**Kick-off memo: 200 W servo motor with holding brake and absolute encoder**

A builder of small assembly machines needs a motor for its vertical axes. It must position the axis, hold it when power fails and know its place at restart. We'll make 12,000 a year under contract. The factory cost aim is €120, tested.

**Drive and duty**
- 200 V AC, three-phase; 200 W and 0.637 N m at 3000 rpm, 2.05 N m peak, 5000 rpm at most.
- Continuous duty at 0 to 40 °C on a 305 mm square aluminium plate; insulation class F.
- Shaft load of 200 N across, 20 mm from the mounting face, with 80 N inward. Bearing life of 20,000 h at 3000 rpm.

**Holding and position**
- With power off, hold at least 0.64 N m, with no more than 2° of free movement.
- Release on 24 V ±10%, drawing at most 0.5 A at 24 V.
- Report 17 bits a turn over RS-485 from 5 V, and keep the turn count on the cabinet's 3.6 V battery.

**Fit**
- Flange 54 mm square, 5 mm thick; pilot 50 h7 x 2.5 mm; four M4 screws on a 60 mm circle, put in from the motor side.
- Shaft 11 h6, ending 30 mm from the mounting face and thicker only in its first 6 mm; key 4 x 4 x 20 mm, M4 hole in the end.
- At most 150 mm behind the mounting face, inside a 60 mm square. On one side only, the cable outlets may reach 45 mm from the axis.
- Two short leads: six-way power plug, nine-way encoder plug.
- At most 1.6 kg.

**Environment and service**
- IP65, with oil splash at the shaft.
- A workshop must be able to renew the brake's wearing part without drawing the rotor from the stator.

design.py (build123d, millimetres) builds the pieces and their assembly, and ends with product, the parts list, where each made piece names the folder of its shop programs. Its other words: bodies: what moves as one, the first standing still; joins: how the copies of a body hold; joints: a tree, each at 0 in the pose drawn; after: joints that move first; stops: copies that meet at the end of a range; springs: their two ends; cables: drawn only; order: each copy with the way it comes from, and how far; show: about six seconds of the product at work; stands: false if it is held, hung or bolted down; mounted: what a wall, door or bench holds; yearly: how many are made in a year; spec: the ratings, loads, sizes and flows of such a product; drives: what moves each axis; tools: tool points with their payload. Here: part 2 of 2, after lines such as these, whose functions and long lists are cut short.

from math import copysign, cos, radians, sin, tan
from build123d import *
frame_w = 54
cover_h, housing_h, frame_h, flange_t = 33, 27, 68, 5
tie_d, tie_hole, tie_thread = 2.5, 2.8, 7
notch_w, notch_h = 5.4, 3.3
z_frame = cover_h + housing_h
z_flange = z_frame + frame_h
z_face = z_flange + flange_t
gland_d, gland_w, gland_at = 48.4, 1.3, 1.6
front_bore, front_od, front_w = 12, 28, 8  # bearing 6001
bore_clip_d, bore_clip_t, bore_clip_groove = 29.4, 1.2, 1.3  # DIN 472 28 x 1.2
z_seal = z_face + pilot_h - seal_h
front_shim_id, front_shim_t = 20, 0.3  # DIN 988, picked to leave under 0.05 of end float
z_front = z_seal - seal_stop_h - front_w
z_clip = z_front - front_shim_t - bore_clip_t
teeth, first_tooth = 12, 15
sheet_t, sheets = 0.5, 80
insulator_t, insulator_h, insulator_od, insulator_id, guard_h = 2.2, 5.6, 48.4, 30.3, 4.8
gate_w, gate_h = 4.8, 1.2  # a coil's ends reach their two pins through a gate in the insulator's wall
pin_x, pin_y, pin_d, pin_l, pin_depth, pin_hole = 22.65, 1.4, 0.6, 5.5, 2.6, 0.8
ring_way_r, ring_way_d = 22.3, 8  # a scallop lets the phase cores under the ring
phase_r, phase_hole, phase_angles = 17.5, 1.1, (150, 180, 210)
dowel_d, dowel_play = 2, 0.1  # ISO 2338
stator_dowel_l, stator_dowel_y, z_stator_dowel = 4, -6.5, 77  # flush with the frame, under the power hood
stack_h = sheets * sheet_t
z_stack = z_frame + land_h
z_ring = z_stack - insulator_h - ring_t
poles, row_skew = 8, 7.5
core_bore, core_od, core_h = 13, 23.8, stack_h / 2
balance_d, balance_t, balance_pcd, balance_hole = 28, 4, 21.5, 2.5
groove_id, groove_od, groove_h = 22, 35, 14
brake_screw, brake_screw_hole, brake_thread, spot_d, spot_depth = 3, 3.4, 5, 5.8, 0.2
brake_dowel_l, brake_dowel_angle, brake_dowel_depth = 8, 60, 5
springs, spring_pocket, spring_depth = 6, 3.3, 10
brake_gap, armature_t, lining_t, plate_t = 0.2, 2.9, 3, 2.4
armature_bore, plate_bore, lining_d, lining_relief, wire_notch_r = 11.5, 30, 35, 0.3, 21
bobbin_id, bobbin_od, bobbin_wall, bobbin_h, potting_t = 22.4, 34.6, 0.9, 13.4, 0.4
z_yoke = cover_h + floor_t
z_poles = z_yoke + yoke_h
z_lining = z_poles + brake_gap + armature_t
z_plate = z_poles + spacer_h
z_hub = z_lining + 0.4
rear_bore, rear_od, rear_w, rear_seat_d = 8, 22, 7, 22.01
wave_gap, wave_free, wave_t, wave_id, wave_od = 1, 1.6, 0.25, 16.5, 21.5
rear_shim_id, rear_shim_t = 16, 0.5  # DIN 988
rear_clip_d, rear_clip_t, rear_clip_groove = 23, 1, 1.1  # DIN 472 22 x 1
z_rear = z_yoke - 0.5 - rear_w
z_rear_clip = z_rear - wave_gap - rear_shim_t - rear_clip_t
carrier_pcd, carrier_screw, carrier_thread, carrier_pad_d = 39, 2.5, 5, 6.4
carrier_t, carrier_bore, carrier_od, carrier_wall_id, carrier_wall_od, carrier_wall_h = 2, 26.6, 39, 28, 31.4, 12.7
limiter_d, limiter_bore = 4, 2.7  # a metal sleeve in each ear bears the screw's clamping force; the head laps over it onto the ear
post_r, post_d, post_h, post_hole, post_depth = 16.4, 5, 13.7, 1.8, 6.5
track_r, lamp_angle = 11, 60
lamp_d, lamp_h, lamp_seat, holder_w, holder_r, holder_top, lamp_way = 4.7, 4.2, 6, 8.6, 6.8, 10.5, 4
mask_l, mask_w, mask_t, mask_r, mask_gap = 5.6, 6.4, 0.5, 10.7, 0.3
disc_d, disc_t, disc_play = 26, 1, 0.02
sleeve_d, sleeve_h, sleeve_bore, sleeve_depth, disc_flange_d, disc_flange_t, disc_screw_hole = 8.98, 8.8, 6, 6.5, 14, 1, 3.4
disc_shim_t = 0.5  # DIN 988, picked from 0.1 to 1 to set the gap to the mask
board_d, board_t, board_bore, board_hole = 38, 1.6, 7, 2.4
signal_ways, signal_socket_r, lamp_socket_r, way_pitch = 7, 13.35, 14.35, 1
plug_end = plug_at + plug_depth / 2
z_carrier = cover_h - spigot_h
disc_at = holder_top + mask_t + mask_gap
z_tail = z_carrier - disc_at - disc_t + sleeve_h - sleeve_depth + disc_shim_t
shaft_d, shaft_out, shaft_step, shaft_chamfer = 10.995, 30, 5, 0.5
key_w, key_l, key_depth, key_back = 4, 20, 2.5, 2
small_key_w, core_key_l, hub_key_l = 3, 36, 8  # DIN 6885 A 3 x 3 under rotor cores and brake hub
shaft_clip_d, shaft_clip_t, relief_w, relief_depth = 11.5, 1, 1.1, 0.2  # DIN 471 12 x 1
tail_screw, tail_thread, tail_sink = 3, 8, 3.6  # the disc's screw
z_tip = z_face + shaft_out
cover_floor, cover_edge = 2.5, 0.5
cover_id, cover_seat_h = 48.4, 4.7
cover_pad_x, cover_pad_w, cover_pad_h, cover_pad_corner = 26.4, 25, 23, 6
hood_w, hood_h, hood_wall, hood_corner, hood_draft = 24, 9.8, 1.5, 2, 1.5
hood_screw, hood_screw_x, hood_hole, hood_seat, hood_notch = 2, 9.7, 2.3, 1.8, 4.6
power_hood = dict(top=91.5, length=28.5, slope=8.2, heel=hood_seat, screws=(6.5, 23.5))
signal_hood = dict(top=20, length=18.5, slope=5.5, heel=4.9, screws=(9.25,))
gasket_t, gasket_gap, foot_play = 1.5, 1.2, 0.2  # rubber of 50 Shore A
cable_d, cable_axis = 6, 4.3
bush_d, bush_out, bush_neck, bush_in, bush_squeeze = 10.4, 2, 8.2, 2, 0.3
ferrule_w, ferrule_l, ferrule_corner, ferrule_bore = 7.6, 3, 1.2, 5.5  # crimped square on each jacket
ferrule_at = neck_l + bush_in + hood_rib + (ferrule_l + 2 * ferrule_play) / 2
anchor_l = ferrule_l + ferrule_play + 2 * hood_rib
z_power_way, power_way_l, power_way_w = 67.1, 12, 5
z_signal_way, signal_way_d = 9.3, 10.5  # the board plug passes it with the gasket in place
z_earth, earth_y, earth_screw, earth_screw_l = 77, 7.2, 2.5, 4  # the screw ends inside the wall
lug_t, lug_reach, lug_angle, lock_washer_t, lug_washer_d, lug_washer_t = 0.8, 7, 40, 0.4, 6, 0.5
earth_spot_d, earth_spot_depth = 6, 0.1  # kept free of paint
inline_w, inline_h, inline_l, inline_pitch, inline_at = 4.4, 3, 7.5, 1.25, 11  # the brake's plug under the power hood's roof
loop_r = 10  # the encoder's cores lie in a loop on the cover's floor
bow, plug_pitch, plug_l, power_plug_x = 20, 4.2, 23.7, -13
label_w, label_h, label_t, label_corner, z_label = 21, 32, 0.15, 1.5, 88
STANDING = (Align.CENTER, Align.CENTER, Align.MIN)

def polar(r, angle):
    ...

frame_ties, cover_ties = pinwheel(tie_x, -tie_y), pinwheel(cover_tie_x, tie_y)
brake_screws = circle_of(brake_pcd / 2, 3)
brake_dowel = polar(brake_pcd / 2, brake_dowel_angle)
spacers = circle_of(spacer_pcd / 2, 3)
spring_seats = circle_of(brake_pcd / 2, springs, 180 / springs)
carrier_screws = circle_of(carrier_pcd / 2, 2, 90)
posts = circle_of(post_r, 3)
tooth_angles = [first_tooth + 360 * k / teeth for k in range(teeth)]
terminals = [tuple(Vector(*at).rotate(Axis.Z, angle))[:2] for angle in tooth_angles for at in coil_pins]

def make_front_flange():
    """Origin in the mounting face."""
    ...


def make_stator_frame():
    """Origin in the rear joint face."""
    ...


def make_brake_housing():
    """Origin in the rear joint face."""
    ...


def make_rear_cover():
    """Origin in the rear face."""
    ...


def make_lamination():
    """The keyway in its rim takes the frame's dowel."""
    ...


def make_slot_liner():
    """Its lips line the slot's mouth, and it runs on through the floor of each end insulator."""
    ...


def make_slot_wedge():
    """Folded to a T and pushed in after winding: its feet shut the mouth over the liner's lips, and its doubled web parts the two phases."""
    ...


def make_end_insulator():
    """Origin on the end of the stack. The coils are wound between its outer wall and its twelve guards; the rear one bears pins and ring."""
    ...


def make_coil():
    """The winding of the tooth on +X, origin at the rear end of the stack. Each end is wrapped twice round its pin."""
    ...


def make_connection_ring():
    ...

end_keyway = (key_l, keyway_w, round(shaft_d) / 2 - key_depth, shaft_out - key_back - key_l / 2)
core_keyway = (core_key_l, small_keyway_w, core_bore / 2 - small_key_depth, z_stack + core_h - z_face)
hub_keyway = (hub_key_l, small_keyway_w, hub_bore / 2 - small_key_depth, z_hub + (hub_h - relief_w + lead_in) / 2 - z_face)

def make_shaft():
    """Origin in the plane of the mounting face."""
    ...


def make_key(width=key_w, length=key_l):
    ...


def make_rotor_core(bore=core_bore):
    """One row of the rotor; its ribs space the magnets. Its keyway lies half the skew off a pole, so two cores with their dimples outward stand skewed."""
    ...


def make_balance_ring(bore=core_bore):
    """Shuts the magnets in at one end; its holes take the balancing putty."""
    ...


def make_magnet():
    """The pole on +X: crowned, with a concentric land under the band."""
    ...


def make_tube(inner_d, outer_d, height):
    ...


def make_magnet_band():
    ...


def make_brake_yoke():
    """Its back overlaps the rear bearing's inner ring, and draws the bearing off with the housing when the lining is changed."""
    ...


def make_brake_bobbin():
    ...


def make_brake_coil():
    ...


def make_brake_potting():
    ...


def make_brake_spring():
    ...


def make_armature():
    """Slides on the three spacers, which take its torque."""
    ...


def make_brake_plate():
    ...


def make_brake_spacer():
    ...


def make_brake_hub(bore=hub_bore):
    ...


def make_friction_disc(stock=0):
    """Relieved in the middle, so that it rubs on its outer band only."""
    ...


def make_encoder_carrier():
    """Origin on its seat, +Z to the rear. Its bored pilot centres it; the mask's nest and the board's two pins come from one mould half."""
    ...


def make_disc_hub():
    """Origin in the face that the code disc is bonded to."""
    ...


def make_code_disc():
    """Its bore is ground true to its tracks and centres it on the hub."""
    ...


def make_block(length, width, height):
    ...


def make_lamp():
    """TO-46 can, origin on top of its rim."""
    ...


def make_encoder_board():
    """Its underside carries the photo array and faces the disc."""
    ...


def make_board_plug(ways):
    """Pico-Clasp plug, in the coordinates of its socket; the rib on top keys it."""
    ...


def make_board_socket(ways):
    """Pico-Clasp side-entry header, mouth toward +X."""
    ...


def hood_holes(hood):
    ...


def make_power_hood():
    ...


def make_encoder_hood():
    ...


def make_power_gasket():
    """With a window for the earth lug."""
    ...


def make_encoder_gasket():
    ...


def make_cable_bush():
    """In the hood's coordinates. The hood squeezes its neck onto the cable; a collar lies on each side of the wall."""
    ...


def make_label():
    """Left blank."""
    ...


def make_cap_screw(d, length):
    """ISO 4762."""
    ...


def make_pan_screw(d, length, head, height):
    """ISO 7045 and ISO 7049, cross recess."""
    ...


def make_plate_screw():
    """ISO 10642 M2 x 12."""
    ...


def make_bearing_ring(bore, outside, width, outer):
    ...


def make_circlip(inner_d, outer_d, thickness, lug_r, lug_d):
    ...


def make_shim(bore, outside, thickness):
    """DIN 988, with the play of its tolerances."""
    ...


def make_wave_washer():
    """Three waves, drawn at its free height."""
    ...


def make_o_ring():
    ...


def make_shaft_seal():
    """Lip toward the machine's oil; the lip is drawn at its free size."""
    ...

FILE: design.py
def make_lock_washer():
    """Drawn flat, as tightened."""
    with BuildPart() as washer:
        with BuildSketch():
            Circle(2.75)
            Circle(1.35, mode=Mode.SUBTRACT)
            with PolarLocations(2.75, 6):
                Rectangle(1.4, 1.1, mode=Mode.SUBTRACT)
        extrude(amount=lock_washer_t)
    return washer.part


def make_earth_lug():
    with BuildPart() as lug:
        with BuildSketch():
            Circle(2.75)
            Rectangle(lug_reach, 2.4, align=(Align.MIN, Align.CENTER))
            Circle(1.35, mode=Mode.SUBTRACT)
        extrude(amount=lug_t)
        with Locations((lug_reach - 1.75, 0, 1.5)):
            Cylinder(1.2, 3.5, rotation=(0, 90, 0))
    return lug.part


def make_dowel(d, length):
    with BuildPart() as dowel:
        Cylinder(d / 2, length, align=STANDING)
        chamfer(dowel.edges().filter_by(GeomType.CIRCLE), d / 10)
    return dowel.part


def make_cable_ferrule():
    """Drawn as crimped into the jacket, in the hood's coordinates."""
    with BuildPart() as ferrule:
        with BuildSketch(Plane.XZ.offset(ferrule_at)):
            with Locations((0, cable_axis)):
                RectangleRounded(ferrule_w, ferrule_w, ferrule_corner)
                Circle(ferrule_bore / 2, mode=Mode.SUBTRACT)
        extrude(amount=ferrule_l / 2, both=True)
    return ferrule.part


def make_brake_plug():
    """In the coordinates of its socket; the rib on top keys it."""
    with BuildPart() as plug:
        with Locations((0, -inline_l, 0)):
            Box(inline_w - 1, inline_l / 2, inline_h - 1.2, align=(Align.CENTER, Align.MIN, Align.CENTER))
            Box(0.8, inline_l / 2, inline_h / 2 - 0.3, align=(Align.CENTER, Align.MIN, Align.MIN))
    return plug.part


def make_brake_socket():
    """Wire to wire, origin where the lead's cores enter, mouth toward -Y."""
    plug = make_brake_plug()
    with BuildPart() as socket:
        Box(inline_w, inline_l - 1, inline_h, align=(Align.CENTER, Align.MAX, Align.CENTER))
        add(plug, mode=Mode.SUBTRACT)
    return socket.part


def make_lead_plug(rows):
    """Mini Universal MATE-N-LOK plug, three ways a row. The cores enter at y = 0; the latch and one square way key it."""
    width, top, nose = 3 * plug_pitch + 1.4, rows * plug_pitch / 2 + 0.7, 8
    with BuildPart() as plug:
        Box(width, plug_l - nose, 2 * top, align=(Align.CENTER, Align.MIN, Align.CENTER))
        with BuildSketch(Plane.XZ.offset(nose - plug_l)):
            with GridLocations(plug_pitch, plug_pitch, 3, rows):
                Circle(1.7)
            with Locations((-plug_pitch, (1 - rows) * plug_pitch / 2)):
                Rectangle(3.6, 3.6)
        extrude(amount=-nose)
        for face, depth in ((0, -2), (plug_l, nose)):
            with BuildSketch(Plane.XZ.offset(-face)):
                with GridLocations(plug_pitch, plug_pitch, 3, rows):
                    Circle(1)
            extrude(amount=depth, mode=Mode.SUBTRACT)
        with BuildSketch(Plane.YZ):
            with Locations((0, top)):
                Polygon((8, 0), (11, 0), (11, 1.5), (20, 1.5), (20, 2.7), (3, 3.5), (3, 2.3), (8, 2), align=None)
        extrude(amount=2, both=True)
    return plug.part


# ---------------------------------------------------------------- places

FLIP = Rot(180, 0, 0)
encoder = Pos(0, 0, z_carrier) * FLIP
optics = encoder * Rot(0, 0, lamp_angle)
board_top = post_h + board_t
signal_socket_at = encoder * Rot(0, 0, 180) * Pos(signal_socket_r, 0, board_top)
lamp_socket_at = optics * Pos(lamp_socket_r, 0, board_top)
power_at = Plane((-frame_w / 2 - gasket_gap, 0, power_hood["top"]), x_dir=(0, -1, 0), z_dir=(-1, 0, 0)).location
signal_at = Plane((-cover_pad_x - gasket_gap, 0, signal_hood["top"]), x_dir=(0, -1, 0), z_dir=(-1, 0, 0)).location
earth_at = Plane((earth_spot_depth - lock_washer_t - frame_w / 2, earth_y, z_earth), x_dir=(0, *polar(-1, lug_angle)), z_dir=(-1, 0, 0)).location
inline_place = power_at * Pos(0, -inline_at, hood_h - hood_wall - inline_h / 2)
power_x, signal_x = -frame_w / 2 - gasket_gap - cable_axis, -cover_pad_x - gasket_gap - cable_axis
power_plug_at, signal_plug_at = (Pos(x, 2 * bow, plug_l) * Rot(-90, 0, 0) for x in (power_plug_x, signal_x))
oring_at = gland_at + gland_w / 2
row_places = [Pos(0, 0, z_stack + core_h) * Rot(0, 0, side * row_skew / 2) * Rot(0, turn, 0) for side, turn in ((1, 0), (-1, 180))]
end_key_at, core_key_at, hub_key_at = (Pos(0, -floor, z_face + middle) * Rot(90, 0, 0) for _, _, floor, middle in (end_keyway, core_keyway, hub_keyway))

if __name__ == "__main__":
    lamination, liner, insulator, coil = make_lamination(), make_slot_liner(), make_end_insulator(), make_coil()
    core, magnet, spring, spacer = make_rotor_core(), make_magnet(), make_brake_spring(), make_brake_spacer()
    wedge, terminal, limiter = make_slot_wedge(), make_dowel(pin_d, pin_l), make_tube(limiter_bore, limiter_d, carrier_t)
    balance_ring, o_ring, bush, ferrule, plate_bolt = make_balance_ring(), make_o_ring(), make_cable_bush(), make_cable_ferrule(), make_plate_screw()
    flange_bolt, housing_bolt, cover_bolt = (make_cap_screw(tie_d, length) for length in (8, 30, 35))
    carrier_bolt = make_pan_screw(carrier_screw, 6, 5, 2.1)
    brake_bolt, hood_bolt, board_bolt = make_cap_screw(brake_screw, 8), make_cap_screw(hood_screw, 6), make_pan_screw(2.2, 6.5, 4.2, 1.8)
    assembly = Compound(children=[
        Pos(0, 0, z_frame) * make_stator_frame(),  # Stator frame-1
        Pos(0, 0, z_face) * make_front_flange(),  # Front flange-1
        Pos(0, 0, cover_h) * make_brake_housing(),  # Brake housing-1
        Pos(0, 0, 0) * make_rear_cover(),  # Rear cover-1
        *[Pos(0, 0, z) * o_ring for z in (z_flange - oring_at, z_frame + oring_at, cover_h - oring_at)],  # O-ring
        *[Pos(x, y, z_face - notch_h) * flange_bolt for x, y in frame_ties],  # Flange screw
        *[Pos(x, y, cover_h + notch_h) * FLIP * housing_bolt for x, y in frame_ties],  # Housing screw
        *[Pos(x, y, notch_h) * FLIP * cover_bolt for x, y in cover_ties],  # Cover screw
        *[Pos(0, 0, z_stack + k * sheet_t) * lamination for k in range(sheets)],  # Lamination
        *[Pos(0, 0, z_stack - insulator_t) * Rot(0, 0, a - first_tooth) * liner for a in tooth_angles],  # Slot liner
        *[place * insulator for place in (Pos(0, 0, z_stack + stack_h), Pos(0, 0, z_stack) * FLIP)],  # End insulator
        *[Pos(0, 0, z_stack) * Rot(0, 0, a) * coil for a in tooth_angles],  # Coil
        *[Pos(0, 0, z_stack - insulator_t) * Rot(0, 0, a - first_tooth) * wedge for a in tooth_angles],  # Slot wedge
        *[Pos(x, y, z_stack - insulator_h + gate_h + pin_depth - pin_l) * terminal for x, y in terminals],  # Terminal pin
        Pos(0, 0, z_ring) * make_connection_ring(),  # Connection ring-1
        Pos(-frame_w / 2, stator_dowel_y, z_stator_dowel) * Rot(0, 90, 0) * make_dowel(dowel_d, stator_dowel_l),  # Stator dowel-1
        Pos(0, 0, z_face) * make_shaft(),  # Shaft-1
        end_key_at * make_key(),  # Key-1
        core_key_at * make_key(small_key_w, core_key_l),  # Core key-1
        hub_key_at * make_key(small_key_w, hub_key_l),  # Hub key-1
        *[place * core for place in row_places],  # Rotor core
        *[place * Rot(0, 0, 360 * k / poles) * magnet for place in row_places for k in range(poles)],  # Magnet
        *[Pos(0, 0, z) * balance_ring for z in (z_stack + stack_h, z_stack - balance_t)],  # Balance ring
        Pos(0, 0, z_stack) * make_magnet_band(),  # Magnet band-1
        Pos(0, 0, z_front) * make_bearing_ring(front_bore, front_od, front_w, False),  # Front bearing inner-1
        Pos(0, 0, z_front) * make_bearing_ring(front_bore, front_od, front_w, True),  # Front bearing outer-1
        Pos(0, 0, z_front - front_shim_t) * make_shim(front_shim_id, front_od, front_shim_t),  # Bearing shim-1
        Pos(0, 0, z_clip) * make_circlip(24, bore_clip_d, bore_clip_t, 11.6, 4.4),  # Bore circlip-1
        Pos(0, 0, z_front + front_w) * make_circlip(shaft_clip_d, 15, shaft_clip_t, 7, 3),  # Shaft circlip-1
        Pos(0, 0, z_seal) * make_shaft_seal(),  # Shaft seal-1
        Pos(0, 0, z_rear) * make_bearing_ring(rear_bore, rear_od, rear_w, False),  # Rear bearing inner-1
        Pos(0, 0, z_rear) * make_bearing_ring(rear_bore, rear_od, rear_w, True),  # Rear bearing outer-1
        Pos(0, 0, z_rear - wave_gap) * make_wave_washer(),  # Wave washer-1
        Pos(0, 0, z_rear_clip + rear_clip_t) * make_shim(rear_shim_id, rear_od, rear_shim_t),  # Rear shim-1
        Pos(0, 0, z_rear_clip) * make_circlip(18.4, rear_clip_d, rear_clip_t, 9.2, 3.6),  # Rear circlip-1
        Pos(*brake_dowel, cover_h) * make_dowel(dowel_d, brake_dowel_l),  # Brake dowel-1
        Pos(0, 0, z_yoke) * make_brake_yoke(),  # Brake yoke-1
        Pos(0, 0, z_poles - groove_h) * make_brake_bobbin(),  # Brake bobbin-1
        Pos(0, 0, z_poles - groove_h + bobbin_wall) * make_brake_coil(),  # Brake coil-1
        Pos(0, 0, z_poles - groove_h + bobbin_h) * make_brake_potting(),  # Brake potting-1
        *[Pos(x, y, z_poles - spring_depth) * spring for x, y in spring_seats],  # Brake spring
        Pos(0, 0, z_poles + brake_gap) * make_armature(),  # Armature-1
        Pos(0, 0, z_lining) * make_friction_disc(),  # Friction disc-1
        Pos(0, 0, z_hub) * make_brake_hub(),  # Brake hub-1
        *[Pos(x, y, z_poles) * spacer for x, y in spacers],  # Brake spacer
        Pos(0, 0, z_plate) * make_brake_plate(),  # Brake plate-1
        *[Pos(x, y, z_plate + plate_t) * plate_bolt for x, y in spacers],  # Plate screw
        *[Pos(x, y, cover_h + spot_depth) * FLIP * brake_bolt for x, y in brake_screws],  # Brake screw
        encoder * make_encoder_carrier(),  # Encoder carrier-1
        *[encoder * Pos(x, y, 0) * limiter for x, y in carrier_screws],  # Carrier sleeve
        *[encoder * Pos(x, y, carrier_t) * carrier_bolt for x, y in carrier_screws],  # Carrier screw
        optics * Pos(track_r, 0, lamp_seat) * make_lamp(),  # Encoder lamp-1
        optics * Pos(mask_r, 0, holder_top) * make_block(mask_l, mask_w, mask_t),  # Encoder mask-1
        Pos(0, 0, z_tail - disc_shim_t) * make_shim(tail_screw, sleeve_bore, disc_shim_t),  # Disc shim-1
        Pos(0, 0, z_carrier - disc_at - disc_t) * make_disc_hub(),  # Disc hub-1
        Pos(0, 0, z_carrier - disc_at - disc_t) * make_code_disc(),  # Code disc-1
        encoder * Pos(0, 0, disc_at + disc_t + disc_flange_t) * make_cap_screw(tail_screw, 10),  # Disc screw-1
        encoder * Pos(0, 0, post_h) * make_encoder_board(),  # Encoder board-1
        optics * Pos(track_r, 0, post_h) * FLIP * make_block(5, 5, 0.9),  # Photo array-1
        signal_socket_at * make_board_socket(signal_ways),  # Signal socket-1
        signal_socket_at * make_board_plug(signal_ways),  # Signal plug-1
        lamp_socket_at * make_board_socket(2),  # Lamp socket-1
        lamp_socket_at * make_board_plug(2),  # Lamp plug-1
        *[encoder * Pos(x, y, board_top) * board_bolt for x, y in posts],  # Board screw
        earth_at * make_earth_lug(),  # Earth lug-1
        earth_at * Pos(0, 0, -lock_washer_t) * make_lock_washer(),  # Earth washer-1
        earth_at * Pos(0, 0, lug_t) * make_tube(earth_screw + 0.2, lug_washer_d, lug_washer_t),  # Lug washer-1
        earth_at * Pos(0, 0, lug_t + lug_washer_t) * make_pan_screw(earth_screw, earth_screw_l, 5, 2.1),  # Earth screw-1
        inline_place * make_brake_socket(),  # Brake socket-1
        inline_place * make_brake_plug(),  # Brake plug-1
        power_at * Pos(0, 0, -gasket_gap) * make_power_gasket(),  # Power gasket-1
        signal_at * Pos(0, 0, -gasket_gap) * make_encoder_gasket(),  # Encoder gasket-1
        *[place * bush for place in (power_at, signal_at)],  # Cable bush
        *[place * ferrule for place in (power_at, signal_at)],  # Cable ferrule
        power_at * make_power_hood(),  # Power hood-1
        signal_at * make_encoder_hood(),  # Encoder hood-1
        *[place * Pos(x, y, hood_seat) * hood_bolt for place, hood in ((power_at, power_hood), (signal_at, signal_hood)) for x, y in hood_holes(hood)],  # Hood screw
        power_plug_at * make_lead_plug(2),  # Power plug-1
        signal_plug_at * make_lead_plug(3),  # Encoder plug-1
        Pos(0, -frame_w / 2, z_label) * Rot(90, 0, 0) * make_label(),  # Label-1
    ])


# ---------------------------------------------------------------- product

def copies(name, count, first=1):
    return [f"{name}-{k}" for k in range(first, first + count)]


def made(folder, material, finish, **more):
    return {"folder": folder, "material": material, "finish": finish, **more}


def bought(name, material, finish, grams, **more):
    return {"bought": name, "material": material, "finish": finish, "grams": grams, **more}


def cable(d, colour, *points):
    """A cable on the fixed body, through (place, heading) pairs."""
    return {"d": d, "finish": f"{colour} plastic", "through": [["frame", [round(v, 2) for v in at], list(way)] for at, way in points]}


def seen_from(place, at, way):
    """A (place, heading) pair given in a piece's own coordinates."""
    start = (place * Pos(*at)).position
    return tuple(start), tuple(round(v, 3) for v in (place * Pos(*(Vector(at) + Vector(way)))).position - start)


UP, DOWN, INWARD, OUTWARD, FORWARD = (0, 0, 1), (0, 0, -1), (1, 0, 0), (-1, 0, 0), (0, -1, 0)
z_wires = z_power_way - 1


def bow_into(x, hood):
    """The end of a lead: over its bow and down through bush and ferrule."""
    top = hood["top"] + bush_out
    return [((x, bow, top + bow), FORWARD), ((x, 0, top), DOWN), ((x, 0, hood["top"] - ferrule_at - anchor_l / 2), DOWN)]


power_path = [((power_plug_x, 2 * bow, plug_l + 12), UP), ((power_x + 2, 2 * bow, power_hood["top"]), UP), *bow_into(power_x, power_hood)]
signal_path = [((signal_x, bow + polar(bow, 45)[0], signal_hood["top"] + bush_out + polar(bow, 45)[1]), (0, -0.707, 0.707)), *bow_into(signal_x, signal_hood)]


def lead_core(d, colour, plug, way, path, lay, *inside):
    """A core from its way in the plug, through the jacket at the place lay in its section, and on inside the motor."""
    through = [((x + lay[0], y - lay[1] * heading[2], z + lay[1] * heading[1]), heading) for (x, y, z), heading in path]
    return cable(d, colour, seen_from(plug, (way[0] * plug_pitch, 2, way[1] * plug_pitch), FORWARD), *through, *inside)


def phase_core(colour, angle, side):
    (x_pad, y_pad), y, under = polar(phase_r, angle), 1.5 * side, z_ring - 1.1
    return lead_core(1.4, colour, power_plug_at, (side, -0.5), power_path, (0.3, y), ((power_x + 0.7, y, z_wires + 5.5), DOWN),
                     ((power_x + 6.2, y, z_wires), INWARD), ((power_x + 8, y, z_wires), INWARD), ((0.6 - ring_way_r, y, under), INWARD),
                     ((x_pad, y_pad, z_ring - 0.6), (1, (y_pad - y) / 3, 0.4)))


def earth_core():
    """It swings wide and comes back to its lug, with 6 mm of slack, so that it is the last core to be strained."""
    x = power_x + 2.4
    return lead_core(1.4, "green", power_plug_at, (0, 0.5), power_path, (1.8, -0.9), ((x, -5, z_earth - 1.3), DOWN), ((x + 0.4, -0.9, z_earth - 5.5), (0, 1, 0)),
                     seen_from(earth_at, (lug_reach, 0, 1.5), OUTWARD))


def brake_core(side):
    return lead_core(1, "yellow", power_plug_at, (side, 0.5), power_path, (-1.8, 0.6 * side), seen_from(inline_place, (-side * inline_pitch / 2, 0, 0), FORWARD))


def brake_tail(side):
    """From the brake's plug through the frame and down the notches of plate and armature to the coil."""
    x, y, z = 0.3 - wire_notch_r, 1.5 * side, z_poles - groove_h / 2
    return cable(1, "yellow", seen_from(inline_place, (-side * inline_pitch / 2, -inline_l, 0), FORWARD), ((power_x + 5.5, 2 * y, z_wires), INWARD),
                 ((x - 3.6, 2 * y, z_wires), INWARD), ((x, y, z_wires - 3.6), DOWN), ((x, y, z + 4), DOWN), ((0.1 - bobbin_od / 2, y, z), INWARD))


def signal_core(k, colour):
    """Its loop of 85 mm lets the cover stand 40 mm off while the plug is mated or drawn."""
    (x, y, z), _ = seen_from(signal_socket_at, (plug_end, (k - (signal_ways - 1) / 2) * way_pitch, 1.4), INWARD)
    beside, low, high = 0.85 * y, cover_floor + 1.5, z - 5
    lay, r, way = ((0, -1, 1, 0, -1, 1, 0)[k] * 1.3, -0.65 * y), loop_r + beside, z_signal_way - 2.2
    return lead_core(0.8, colour, signal_plug_at, (k % 3 - 1, k // 3 - 1), signal_path, lay, ((signal_x + 4.3, -beside, way), INWARD),
                     ((-cover_id / 2, -beside, way), INWARD), ((x + 1, -beside, low), INWARD), ((4, -r, low), INWARD), ((4 + r, 0, low + 1), (0, 1, 0)),
                     ((4, r, high), OUTWARD), ((x - 1, y, high), OUTWARD), ((x - 3.5, y, high + 2.5), UP), ((x - 1, y, z), INWARD), ((x, y, z), INWARD))


def lamp_core(colour, y):
    out, low, high = board_d / 2 + 2, lamp_seat - 2.3, board_top + 1.4
    path = [((track_r, y, lamp_seat - 0.4), DOWN), ((track_r + 1.9, y, low), INWARD), ((out - 2.5, y, low), INWARD), ((out, y, low + 2.5), UP),
            ((out, y, high - 2.5), UP), ((out - 2.5, y, high), OUTWARD), ((lamp_socket_r + plug_end, y, high), OUTWARD)]
    return cable(0.6, colour, *[seen_from(optics, at, way) for at, way in path])


def step(names, way, travel):
    return {"put": [names] if isinstance(names, str) else names, "from": list(way), "travel": travel}


def in_place(names, how):
    return {"put": [names] if isinstance(names, str) else names, "in_place": how}


laminations, coils, liners, magnets = copies("Lamination", sheets), copies("Coil", teeth), copies("Slot liner", teeth), copies("Magnet", 2 * poles)
wedges, pins, keys = copies("Slot wedge", teeth), copies("Terminal pin", 2 * teeth), ["Key-1", "Core key-1", "Hub key-1"]
bonded_on_rotor = [*copies("Rotor core", 2), *copies("Balance ring", 2), "Brake hub-1"]
BLACK, STEEL = "#232428 paint", "steel"

product = {
    "name": "AC servo motor, 200 W, with holding brake and absolute encoder",
    "yearly": 12000,
    "pieces": {
        "Stator frame": made("stator_frame", "aluminium 6063-T6", BLACK),
        "Front flange": made("front_flange", "aluminium A380", "#3a3b3f paint"),
        "Brake housing": made("brake_housing", "aluminium A380", BLACK),
        "Rear cover": made("rear_cover", "aluminium A380", BLACK),
        "Lamination": made("lamination", "electrical steel M400-50A", STEEL),  # the strip comes insulated on both faces with self-bonding varnish
        "End insulator": made("end_insulator", "PPS-GF40", "#b9ad98 plastic"),  # for insulation class F
        "Connection ring": made("connection_ring", "FR4", "green"),
        "Shaft": made("shaft", "steel C45", "#7d7a72 steel"),
        "Rotor core": made("rotor_core", "sintered steel", STEEL),
        "Balance ring": made("balance_ring", "sintered bronze", "bronze"),
        "Brake yoke": made("brake_yoke", "sintered steel", STEEL),
        "Brake bobbin": made("brake_bobbin", "PPS-GF40", "#b9ad98 plastic"),  # for insulation class F
        "Brake spring": made("brake_spring", "spring steel", STEEL),
        "Armature": made("armature", "steel DC01", "zinc steel"),
        "Friction disc": made("friction_disc", "bakelite", "#5b4632 plastic"),
        "Brake hub": made("brake_hub", "sintered stainless steel", STEEL),  # austenitic, so that it leads no flux from the shaft to the back of the armature
        "Brake spacer": made("brake_spacer", "stainless steel 304", STEEL),  # not magnetic, so that it leads no flux past the gap
        "Brake plate": made("brake_plate", "steel DC01", "zinc steel"),
        "Encoder carrier": made("encoder_carrier", "PPS-GF40", "#b9ad98 plastic"),
        "Disc hub": made("disc_hub", "brass C360", "brass"),
        "Encoder board": made("encoder_board", "FR4", "green"),
        "Power gasket": made("power_gasket", "rubber NBR", "black rubber"),
        "Encoder gasket": made("encoder_gasket", "rubber NBR", "black rubber"),
        "Cable bush": made("cable_bush", "rubber NBR", "black rubber"),
        "Power hood": made("power_hood", "PBT-GF30 V0", "#202124 plastic"),
        "Encoder hood": made("encoder_hood", "PBT-GF30 V0", "#202124 plastic"),
        "Label": made("label", "PET", "#cfcfc8 plastic"),
        "Slot liner": bought("aramid slot paper 0.2, class H, creased", "paper", "#e9dfb8 plastic", 0.2, flexible=True),
        "Slot wedge": bought("aramid slot paper 0.25, class H, folded to a T", "paper", "#dccf9c plastic", 0.18, flexible=True),
        "Coil": bought("enamelled copper wire 0.4, class F: stator winding of 56 turns, 0.8 ohm, 1.6 A", "copper", "copper", 6.6),
        "Terminal pin": bought("coil terminal pin 0.6 x 5.5, barbed and tinned", "phosphor bronze", "tin", 0.014),
        "Stator dowel": {"bought": "ISO2338 2x4"},
        "Magnet": bought("NdFeB arc magnet N35SH 8 x 20 x 2.5, nickel plated", "steel", "nickel", 2.9),
        "Magnet band": bought("glass-epoxy banding tape 0.2", "glass", "#c9b873 plastic", 1.4),
        "Key": bought("parallel key DIN 6885 A 4 x 4 x 20", "steel C45", "#55524c steel", 2.4),
        "Core key": bought("parallel key DIN 6885 A 3 x 3 x 36", "steel C45", STEEL, 2.5),
        "Hub key": bought("parallel key DIN 6885 A 3 x 3 x 8", "steel C45", STEEL, 0.5),
        "Front bearing inner": {"bought": "BEARING 6001"},
        "Front bearing outer": {"bought": "BEARING 6001"},
        "Rear bearing inner": {"bought": "BEARING 608"},
        "Rear bearing outer": {"bought": "BEARING 608"},
        "Bore circlip": bought("circlip DIN 472 28 x 1.2", "spring steel", "blackened steel", 1.8, flexible=True),
        "Shaft circlip": bought("circlip DIN 471 12 x 1", "spring steel", "blackened steel", 0.5, flexible=True),
        "Bearing shim": bought("shim DIN 988 20 x 28 x 0.3", "steel", "steel", 0.7),
        "Disc shim": bought("shim DIN 988 3 x 6 x 0.5", "steel", "steel", 0.08),
        "Rear circlip": bought("circlip DIN 472 22 x 1", "spring steel", "blackened steel", 1.1, flexible=True),
        "Rear shim": bought("shim DIN 988 16 x 22 x 0.5", "steel", "steel", 0.7),
        "Brake dowel": {"bought": "ISO2338 2x8"},
        "Carrier sleeve": bought("compression limiter 2.7 x 4 x 2, knurled", "brass C360", "brass", 0.12),
        "Cable ferrule": bought("crimp ferrule for 6 mm cable, 3 long", "brass C260", "brass", 0.8),
        "Wave washer": bought("wave washer 16.5 x 21.5 x 0.25 for bearing 608, 1.6 high, 30 N at 1.0", "spring steel", "blackened steel", 0.3, flexible=True),
        "Shaft seal": bought("rotary shaft lip seal 12 x 25 x 4.5", "rubber NBR", "#3c3d42 rubber", 3),
        "O-ring": {"bought": "ORING 48x1"},
        "Brake coil": bought("enamelled copper wire 0.2, class F: brake winding of 1100 turns, 24 V 0.43 A", "copper", "copper", 28.5),
        "Brake potting": bought("epoxy potting resin", "resin", "black plastic", 0.4),
        "Encoder lamp": bought("collimated infrared LED 850 nm, TO-46, 1.5 V 20 mA", "steel", "gold", 0.3),
        "Encoder mask": bought("chrome-on-glass encoder reticle 5.6 x 6.4 x 0.5", "glass", "clear", 0.05),
        "Code disc": bought("chrome-on-glass nonius code disc 26 x 9 x 1, 256 periods, bore true to the tracks within 0.005", "glass", "clear", 1.2),
        "Photo array": bought("nonius photo sensor array, optical QFN-32, 3.3 V", "glass", "black plastic", 0.1),  # a chip under a glass lid
        "Signal socket": bought("Molex Pico-Clasp connector, 7 ways, 1 A, to 105 C", "PA6", "#efe9da plastic", 0.3),
        "Signal plug": bought("Molex Pico-Clasp connector, 7 ways, 1 A, to 105 C", "PA6", "white plastic", 0.15),
        "Lamp socket": bought("Molex Pico-Clasp connector, 2 ways, 1 A, to 105 C", "PA6", "#efe9da plastic", 0.1),
        "Lamp plug": bought("Molex Pico-Clasp connector, 2 ways, 1 A, to 105 C", "PA6", "white plastic", 0.05),
        "Brake socket": bought("wire-to-wire connector, 1.25 pitch, 2 ways, 1 A", "PA6", "#efe9da plastic", 0.1),
        "Brake plug": bought("wire-to-wire connector, 1.25 pitch, 2 ways, 1 A", "PA6", "white plastic", 0.05),
        "Earth lug": bought("ring terminal M2.5 for the 0.5 mm2 earth wire", "copper", "tin", 0.4),
        "Power plug": bought("Mini Universal MATE-N-LOK plug, 6 ways, 600 V 9 A", "PA6", "#efe9da plastic", 4),
        "Encoder plug": bought("Mini Universal MATE-N-LOK plug, 9 ways", "PA6", "#efe9da plastic", 5),
        # Every screw in metal is precoated with thread lock; on the hood screws it also seals the through holes.
        "Flange screw": {"bought": "ISO4762 M2.5x8"},
        "Housing screw": {"bought": "ISO4762 M2.5x30", "finish": "blackened steel"},
        "Cover screw": {"bought": "ISO4762 M2.5x35", "finish": "blackened steel"},
        "Brake screw": {"bought": "ISO4762 M3x8"},
        "Plate screw": {"bought": "ISO10642 M2x12"},
        "Carrier screw": {"bought": "ISO7045 M2.5x6"},
        "Disc screw": {"bought": "ISO4762 M3x10"},
        "Board screw": {"bought": "TAPPING 2.2x6.5"},
        "Earth screw": {"bought": "ISO7045 M2.5x4"},
        "Earth washer": bought("toothed lock washer DIN 6797 A 2.7", "spring steel", "zinc steel", 0.05),
        "Lug washer": {"bought": "ISO7089 M2.5"},
        "Hood screw": {"bought": "ISO4762 M2x6", "finish": "#a89a68 steel"},
    },
    "bodies": {
        "frame": ["Stator frame-1"],
        "rotor": ["Shaft-1", *keys, *bonded_on_rotor, *magnets, "Magnet band-1", "Front bearing inner-1", "Rear bearing inner-1",
                  "Shaft circlip-1", "Friction disc-1", "Disc shim-1", "Disc hub-1", "Code disc-1", "Disc screw-1"],
        "armature": ["Armature-1"],
    },
    "joins": [
        *[[sheet, "Stator frame-1", "glue"] for sheet in laminations],  # cured hot, so that the frame shrinks onto the bond
        *[[a, b, "glue"] for a, b in zip(laminations, laminations[1:])],
        ["End insulator-1", laminations[-1], "glue"], ["End insulator-2", laminations[0], "glue"],  # by the varnish dip
        *[[paper, wire, "glue"] for paper, wire in zip(liners, coils)],
        *[[wedge, paper, "glue"] for wedge, paper in zip(wedges, liners)],
        *[[wire, "End insulator-1", "tie"] for wire in coils],
        *[[pin, "End insulator-2", "press"] for pin in pins],
        *[[coils[k // 2], pin, "solder"] for k, pin in enumerate(pins)],
        *[[pin, "Connection ring-1", "solder"] for pin in pins],
        ["Stator dowel-1", "Stator frame-1", "press"], ["Brake dowel-1", "Brake housing-1", "press"],
        *[[name, "Shaft-1", "press"] for name in ("Front bearing inner-1", "Rear bearing inner-1", *keys)],
        *[[name, "Shaft-1", "glue"] for name in bonded_on_rotor],  # retaining compound for 180 C; the keys carry the torque
        *[[name, "Encoder carrier-1", "press"] for name in copies("Carrier sleeve", 2)],
        *[[name, f"Rotor core-{k // poles + 1}", "glue"] for k, name in enumerate(magnets)],
        *[["Magnet band-1", name, "glue"] for name in magnets],
        ["Shaft seal-1", "Front flange-1", "press"],
        ["Brake bobbin-1", "Brake yoke-1", "glue"], ["Brake coil-1", "Brake bobbin-1", "tie"],
        *[["Brake potting-1", name, "glue"] for name in ("Brake bobbin-1", "Brake yoke-1")],
        ["Encoder lamp-1", "Encoder carrier-1", "glue"], ["Encoder mask-1", "Encoder carrier-1", "glue"], ["Code disc-1", "Disc hub-1", "glue"],
        *[[name, "Encoder board-1", "solder"] for name in ("Photo array-1", "Signal socket-1", "Lamp socket-1")],
        ["Label-1", "Stator frame-1", "glue"],
        ["Brake socket-1", "Power hood-1", "glue"],  # a dab of silicone against vibration, which peels off for service
        # Thread lock where a screw turns with the shaft or closes a hole in the wall; a hex key breaks it
        ["Disc screw-1", "Shaft-1", "glue"],
        *[[name, "Stator frame-1" if k < 4 else "Rear cover-1", "glue"] for k, name in enumerate(copies("Hood screw", 6))],
    ],
    # The shaft turns endlessly both ways once the brake coil has drawn the armature back.
    "joints": [
        {"name": "shaft", "type": "hinge", "on": "frame", "moves": "rotor", "at": [0, 0, z_front + front_w / 2], "axis": [0, 0, 1], "after": {"brake": brake_gap}},
        {"name": "brake", "type": "slide", "on": "frame", "moves": "armature", "at": [0, 0, z_poles + brake_gap], "axis": [0, 0, -1], "range": [0, brake_gap]},
    ],
    "stops": [{"joint": "brake", "at": 0, "between": ["Armature-1", "Friction disc-1"]},
              {"joint": "brake", "at": brake_gap, "between": ["Armature-1", "Brake yoke-1"]}],
    "springs": [{"copy": name, "from": ["frame", [x, y, z_poles - spring_depth]], "to": ["armature", [x, y, z_poles + brake_gap]]}
                for name, (x, y) in zip(copies("Brake spring", springs), spring_seats)],
    # The winding gives 0.43 N m/A and 130 V at 5000 rpm, with 6.4 ohm between leads. A coil side has 12.6 mm2 for the 10.8 that its turns take.
    # From wire to iron the way along the insulation is 3 mm at the slot mouths and 2.2 mm at the ends of the stack.
    # The springs press with 88 N, and the brake holds 1.0 N m with 1.2 degrees of play.
    # Its coil pulls 170 N at 21.6 V and 130 C, and lifts until wear has opened the gap to 0.32.
    "drives": [{"joint": "shaft", "by": ["Coil-1", "Magnet-1"], "rated": 0.637, "peak": 2.05, "speed": 30000, "brake": True}],
    "tools": [{"on": "Shaft-1", "at": [0, 0, z_tip - key_back - key_l / 2], "payload_kg": 8}],

    # Supply rails, all from the servo amplifier in the machine's cabinet, which has their fuses and the overload cut-out:
    #   U, V, W   200 V three-phase, 1.6 A, 5.9 A peak: power plug, red, white and black cores (0.5 mm2), connection ring, twelve coils in star
    #   Earth     power plug, green core (0.5 mm2), ring lug on a toothed washer and a bare spot of the frame, under its own screw
    #   Brake     24 V, 0.43 A from the amplifier's brake output with its suppressor: power plug, two yellow cores (0.14 mm2), brake socket and plug, brake coil
    #   Encoder   5 V, 0.1 A, and a 3.6 V battery for the turn count: encoder plug, seven cores with the RS-485 pair and the shield, signal socket
    # The machine's stop button cuts the amplifier's power and the brake rail, and the springs close the brake.
    "cables": [
        cable(cable_d, "black", *power_path), cable(cable_d, "black", *signal_path),  # the two jackets
        *[phase_core(colour, angle, side) for colour, angle, side in zip(("red", "white", "black"), phase_angles, (1, 0, -1))],
        earth_core(), brake_core(1), brake_core(-1), brake_tail(1), brake_tail(-1),
        *[signal_core(k, colour) for k, colour in enumerate(("red", "black", "brown", "blue", "pink", "purple", "grey"))],
        lamp_core("red", -way_pitch / 2), lamp_core("black", way_pitch / 2),  # anode on way 1, cathode on way 2
    ],
    "order": [
        {"put": ["Stator frame-1"]},
        {"group": "stator", "steps": [
            {"put": laminations[:1]}, *[step(sheet, UP, 5) for sheet in laminations[1:]],
            step(liners, UP, 48), step("End insulator-1", UP, 5), step("End insulator-2", DOWN, 5), step(pins, DOWN, 6),
            in_place(coils, "wound"), step(wedges, UP, 50), step("Connection ring-1", DOWN, 5)]},
        step("@stator", UP, 65), step("Stator dowel-1", OUTWARD, 6),
        # Each lead comes made up, with its bush and ferrule. The phase cores go through gasket and frame, and are soldered from the open rear end.
        step("Power gasket-1", OUTWARD, 8),
        {"group": "rotor", "steps": [
            {"put": ["Shaft-1"]}, step("Balance ring-1", DOWN, 100), step("Core key-1", FORWARD, 5),
            step("Rotor core-1", DOWN, 98), step(magnets[:poles], DOWN, 25), step("Rotor core-2", DOWN, 78), step(magnets[poles:], DOWN, 25),
            step("Balance ring-2", DOWN, 58), in_place("Magnet band-1", "wound"), step("Hub key-1", FORWARD, 5), step("Brake hub-1", DOWN, 52)]},
        {"group": "front end", "steps": [
            {"put": ["Front flange-1"]},
            step(["Front bearing inner-1", "Front bearing outer-1"], DOWN, 15), step("Bearing shim-1", DOWN, 6), step("Bore circlip-1", DOWN, 6),
            step("@rotor", DOWN, 50), step("Shaft circlip-1", UP, 36), step("Shaft seal-1", UP, 35), step("O-ring-1", DOWN, 110)]},
        step("@front end", UP, 110), step(copies("Flange screw", 4), UP, 15),
        {"group": "brake winding", "steps": [{"put": ["Brake bobbin-1"]}, in_place("Brake coil-1", "wound")]},
        {"group": "brake", "steps": [
            {"put": ["Brake yoke-1"]},
            step("@brake winding", UP, 15), in_place("Brake potting-1", "poured"), step(copies("Brake spring", springs), UP, 12),
            step(copies("Brake spacer", 3), UP, 8), step("Armature-1", UP, 10), step("Friction disc-1", UP, 6), step("Brake plate-1", UP, 5),
            step(copies("Plate screw", 3), UP, 15)]},
        {"group": "rear end", "steps": [
            {"put": ["Brake housing-1"]}, step("Brake dowel-1", UP, 35), step("@brake", UP, 30), step(copies("Brake screw", 3), DOWN, 16),
            step("O-ring-2", UP, 6), step("O-ring-3", DOWN, 10)]},
        # The brake's plug goes out through the frame, and the shaft is turned by its keyway until the hub enters the friction disc.
        step("@rear end", DOWN, 48), step(copies("Housing screw", 4), DOWN, 35),
        # The press bears on the inner ring and on the shaft's tip, so that no force goes through the balls.
        step(["Rear bearing inner-1", "Rear bearing outer-1"], DOWN, 20), step("Wave washer-1", DOWN, 14), step("Rear shim-1", DOWN, 12),
        step("Rear circlip-1", DOWN, 12),
        {"group": "optics", "steps": [
            {"put": ["Encoder carrier-1"]}, step(copies("Carrier sleeve", 2), UP, 5), step("Encoder lamp-1", UP, 12), step("Encoder mask-1", DOWN, 6)]},
        step("@optics", DOWN, 12), step(copies("Carrier screw", 2), DOWN, 18),
        {"group": "disc", "steps": [{"put": ["Disc hub-1"]}, step("Code disc-1", UP, 12), step("Disc shim-1", UP, 10)]},
        step("@disc", DOWN, 14), step("Disc screw-1", DOWN, 14),
        {"group": "board", "steps": [
            {"put": ["Encoder board-1"]}, step("Photo array-1", UP, 4),
            step(["Signal socket-1", "Signal plug-1"], DOWN, 5), step(["Lamp socket-1", "Lamp plug-1"], DOWN, 5)]},
        step("@board", DOWN, 8), step(copies("Board screw", 3), DOWN, 10),
        # The disc may stand at any angle: with the rotor locked by direct current, the board stores that angle as its commutation zero.
        # One turn against a master encoder then fills its table against the last 0.02 of run-out.
        # The encoder lead's plug goes through gasket and cover and is mated in the open; the loop settles as the cover closes.
        {"group": "cover", "steps": [{"put": ["Rear cover-1"]}, step("Encoder gasket-1", OUTWARD, 8)]},
        step("@cover", DOWN, 40), step(copies("Cover screw", 4), DOWN, 38),
        step("Earth washer-1", OUTWARD, 5), step("Earth lug-1", OUTWARD, 5), step("Lug washer-1", OUTWARD, 5), step("Earth screw-1", OUTWARD, 8),
        step(copies("Cable bush", 2), OUTWARD, 5), step(copies("Cable ferrule", 2), OUTWARD, 5), step(["Brake socket-1", "Brake plug-1"], OUTWARD, 5),
        step(["Power hood-1", "Encoder hood-1"], OUTWARD, 14), step(copies("Hood screw", 6), OUTWARD, 16),
        step(["Power plug-1", "Encoder plug-1"], UP, 20),
        step("Key-1", (0, -1, 0), 6), step("Label-1", (0, -1, 0), 4),
    ],
    "show": [
        {"move": {"brake": brake_gap}, "seconds": 0.4},
        {"move": {"shaft": 90}, "seconds": 0.7}, {"move": {"shaft": -90}, "seconds": 0.9},
        {"move": {"shaft": 1080}, "seconds": 2.4, "steady": True}, {"move": {"shaft": 720}, "seconds": 1.2},
        {"move": {"brake": 0}, "seconds": 0.4},
    ],
    "stands": False,
    "mounted": ["Front flange-1"],
    "spec": {
        "grams": 1400,  # an estimate: 1.1 kg for the motor and 0.3 kg for the brake
        "size": [None, None, z_tip],
        "volts": 200, "watts": 200, "ip": 65,
        "mates": [["Front flange-1", "PCD 60"], ["Shaft-1", "M4"]],
        "loads": [{"on": "Shaft-1", "newtons": 200, "way": [1, 0, 0], "at": [0, 0, z_tip - shaft_out / 3]},
                  {"on": "Shaft-1", "newtons": 80, "way": [0, 0, -1], "at": [0, 0, z_tip]},
                  {"joint": "shaft", "newton_metres": 2.05}],
    },
}
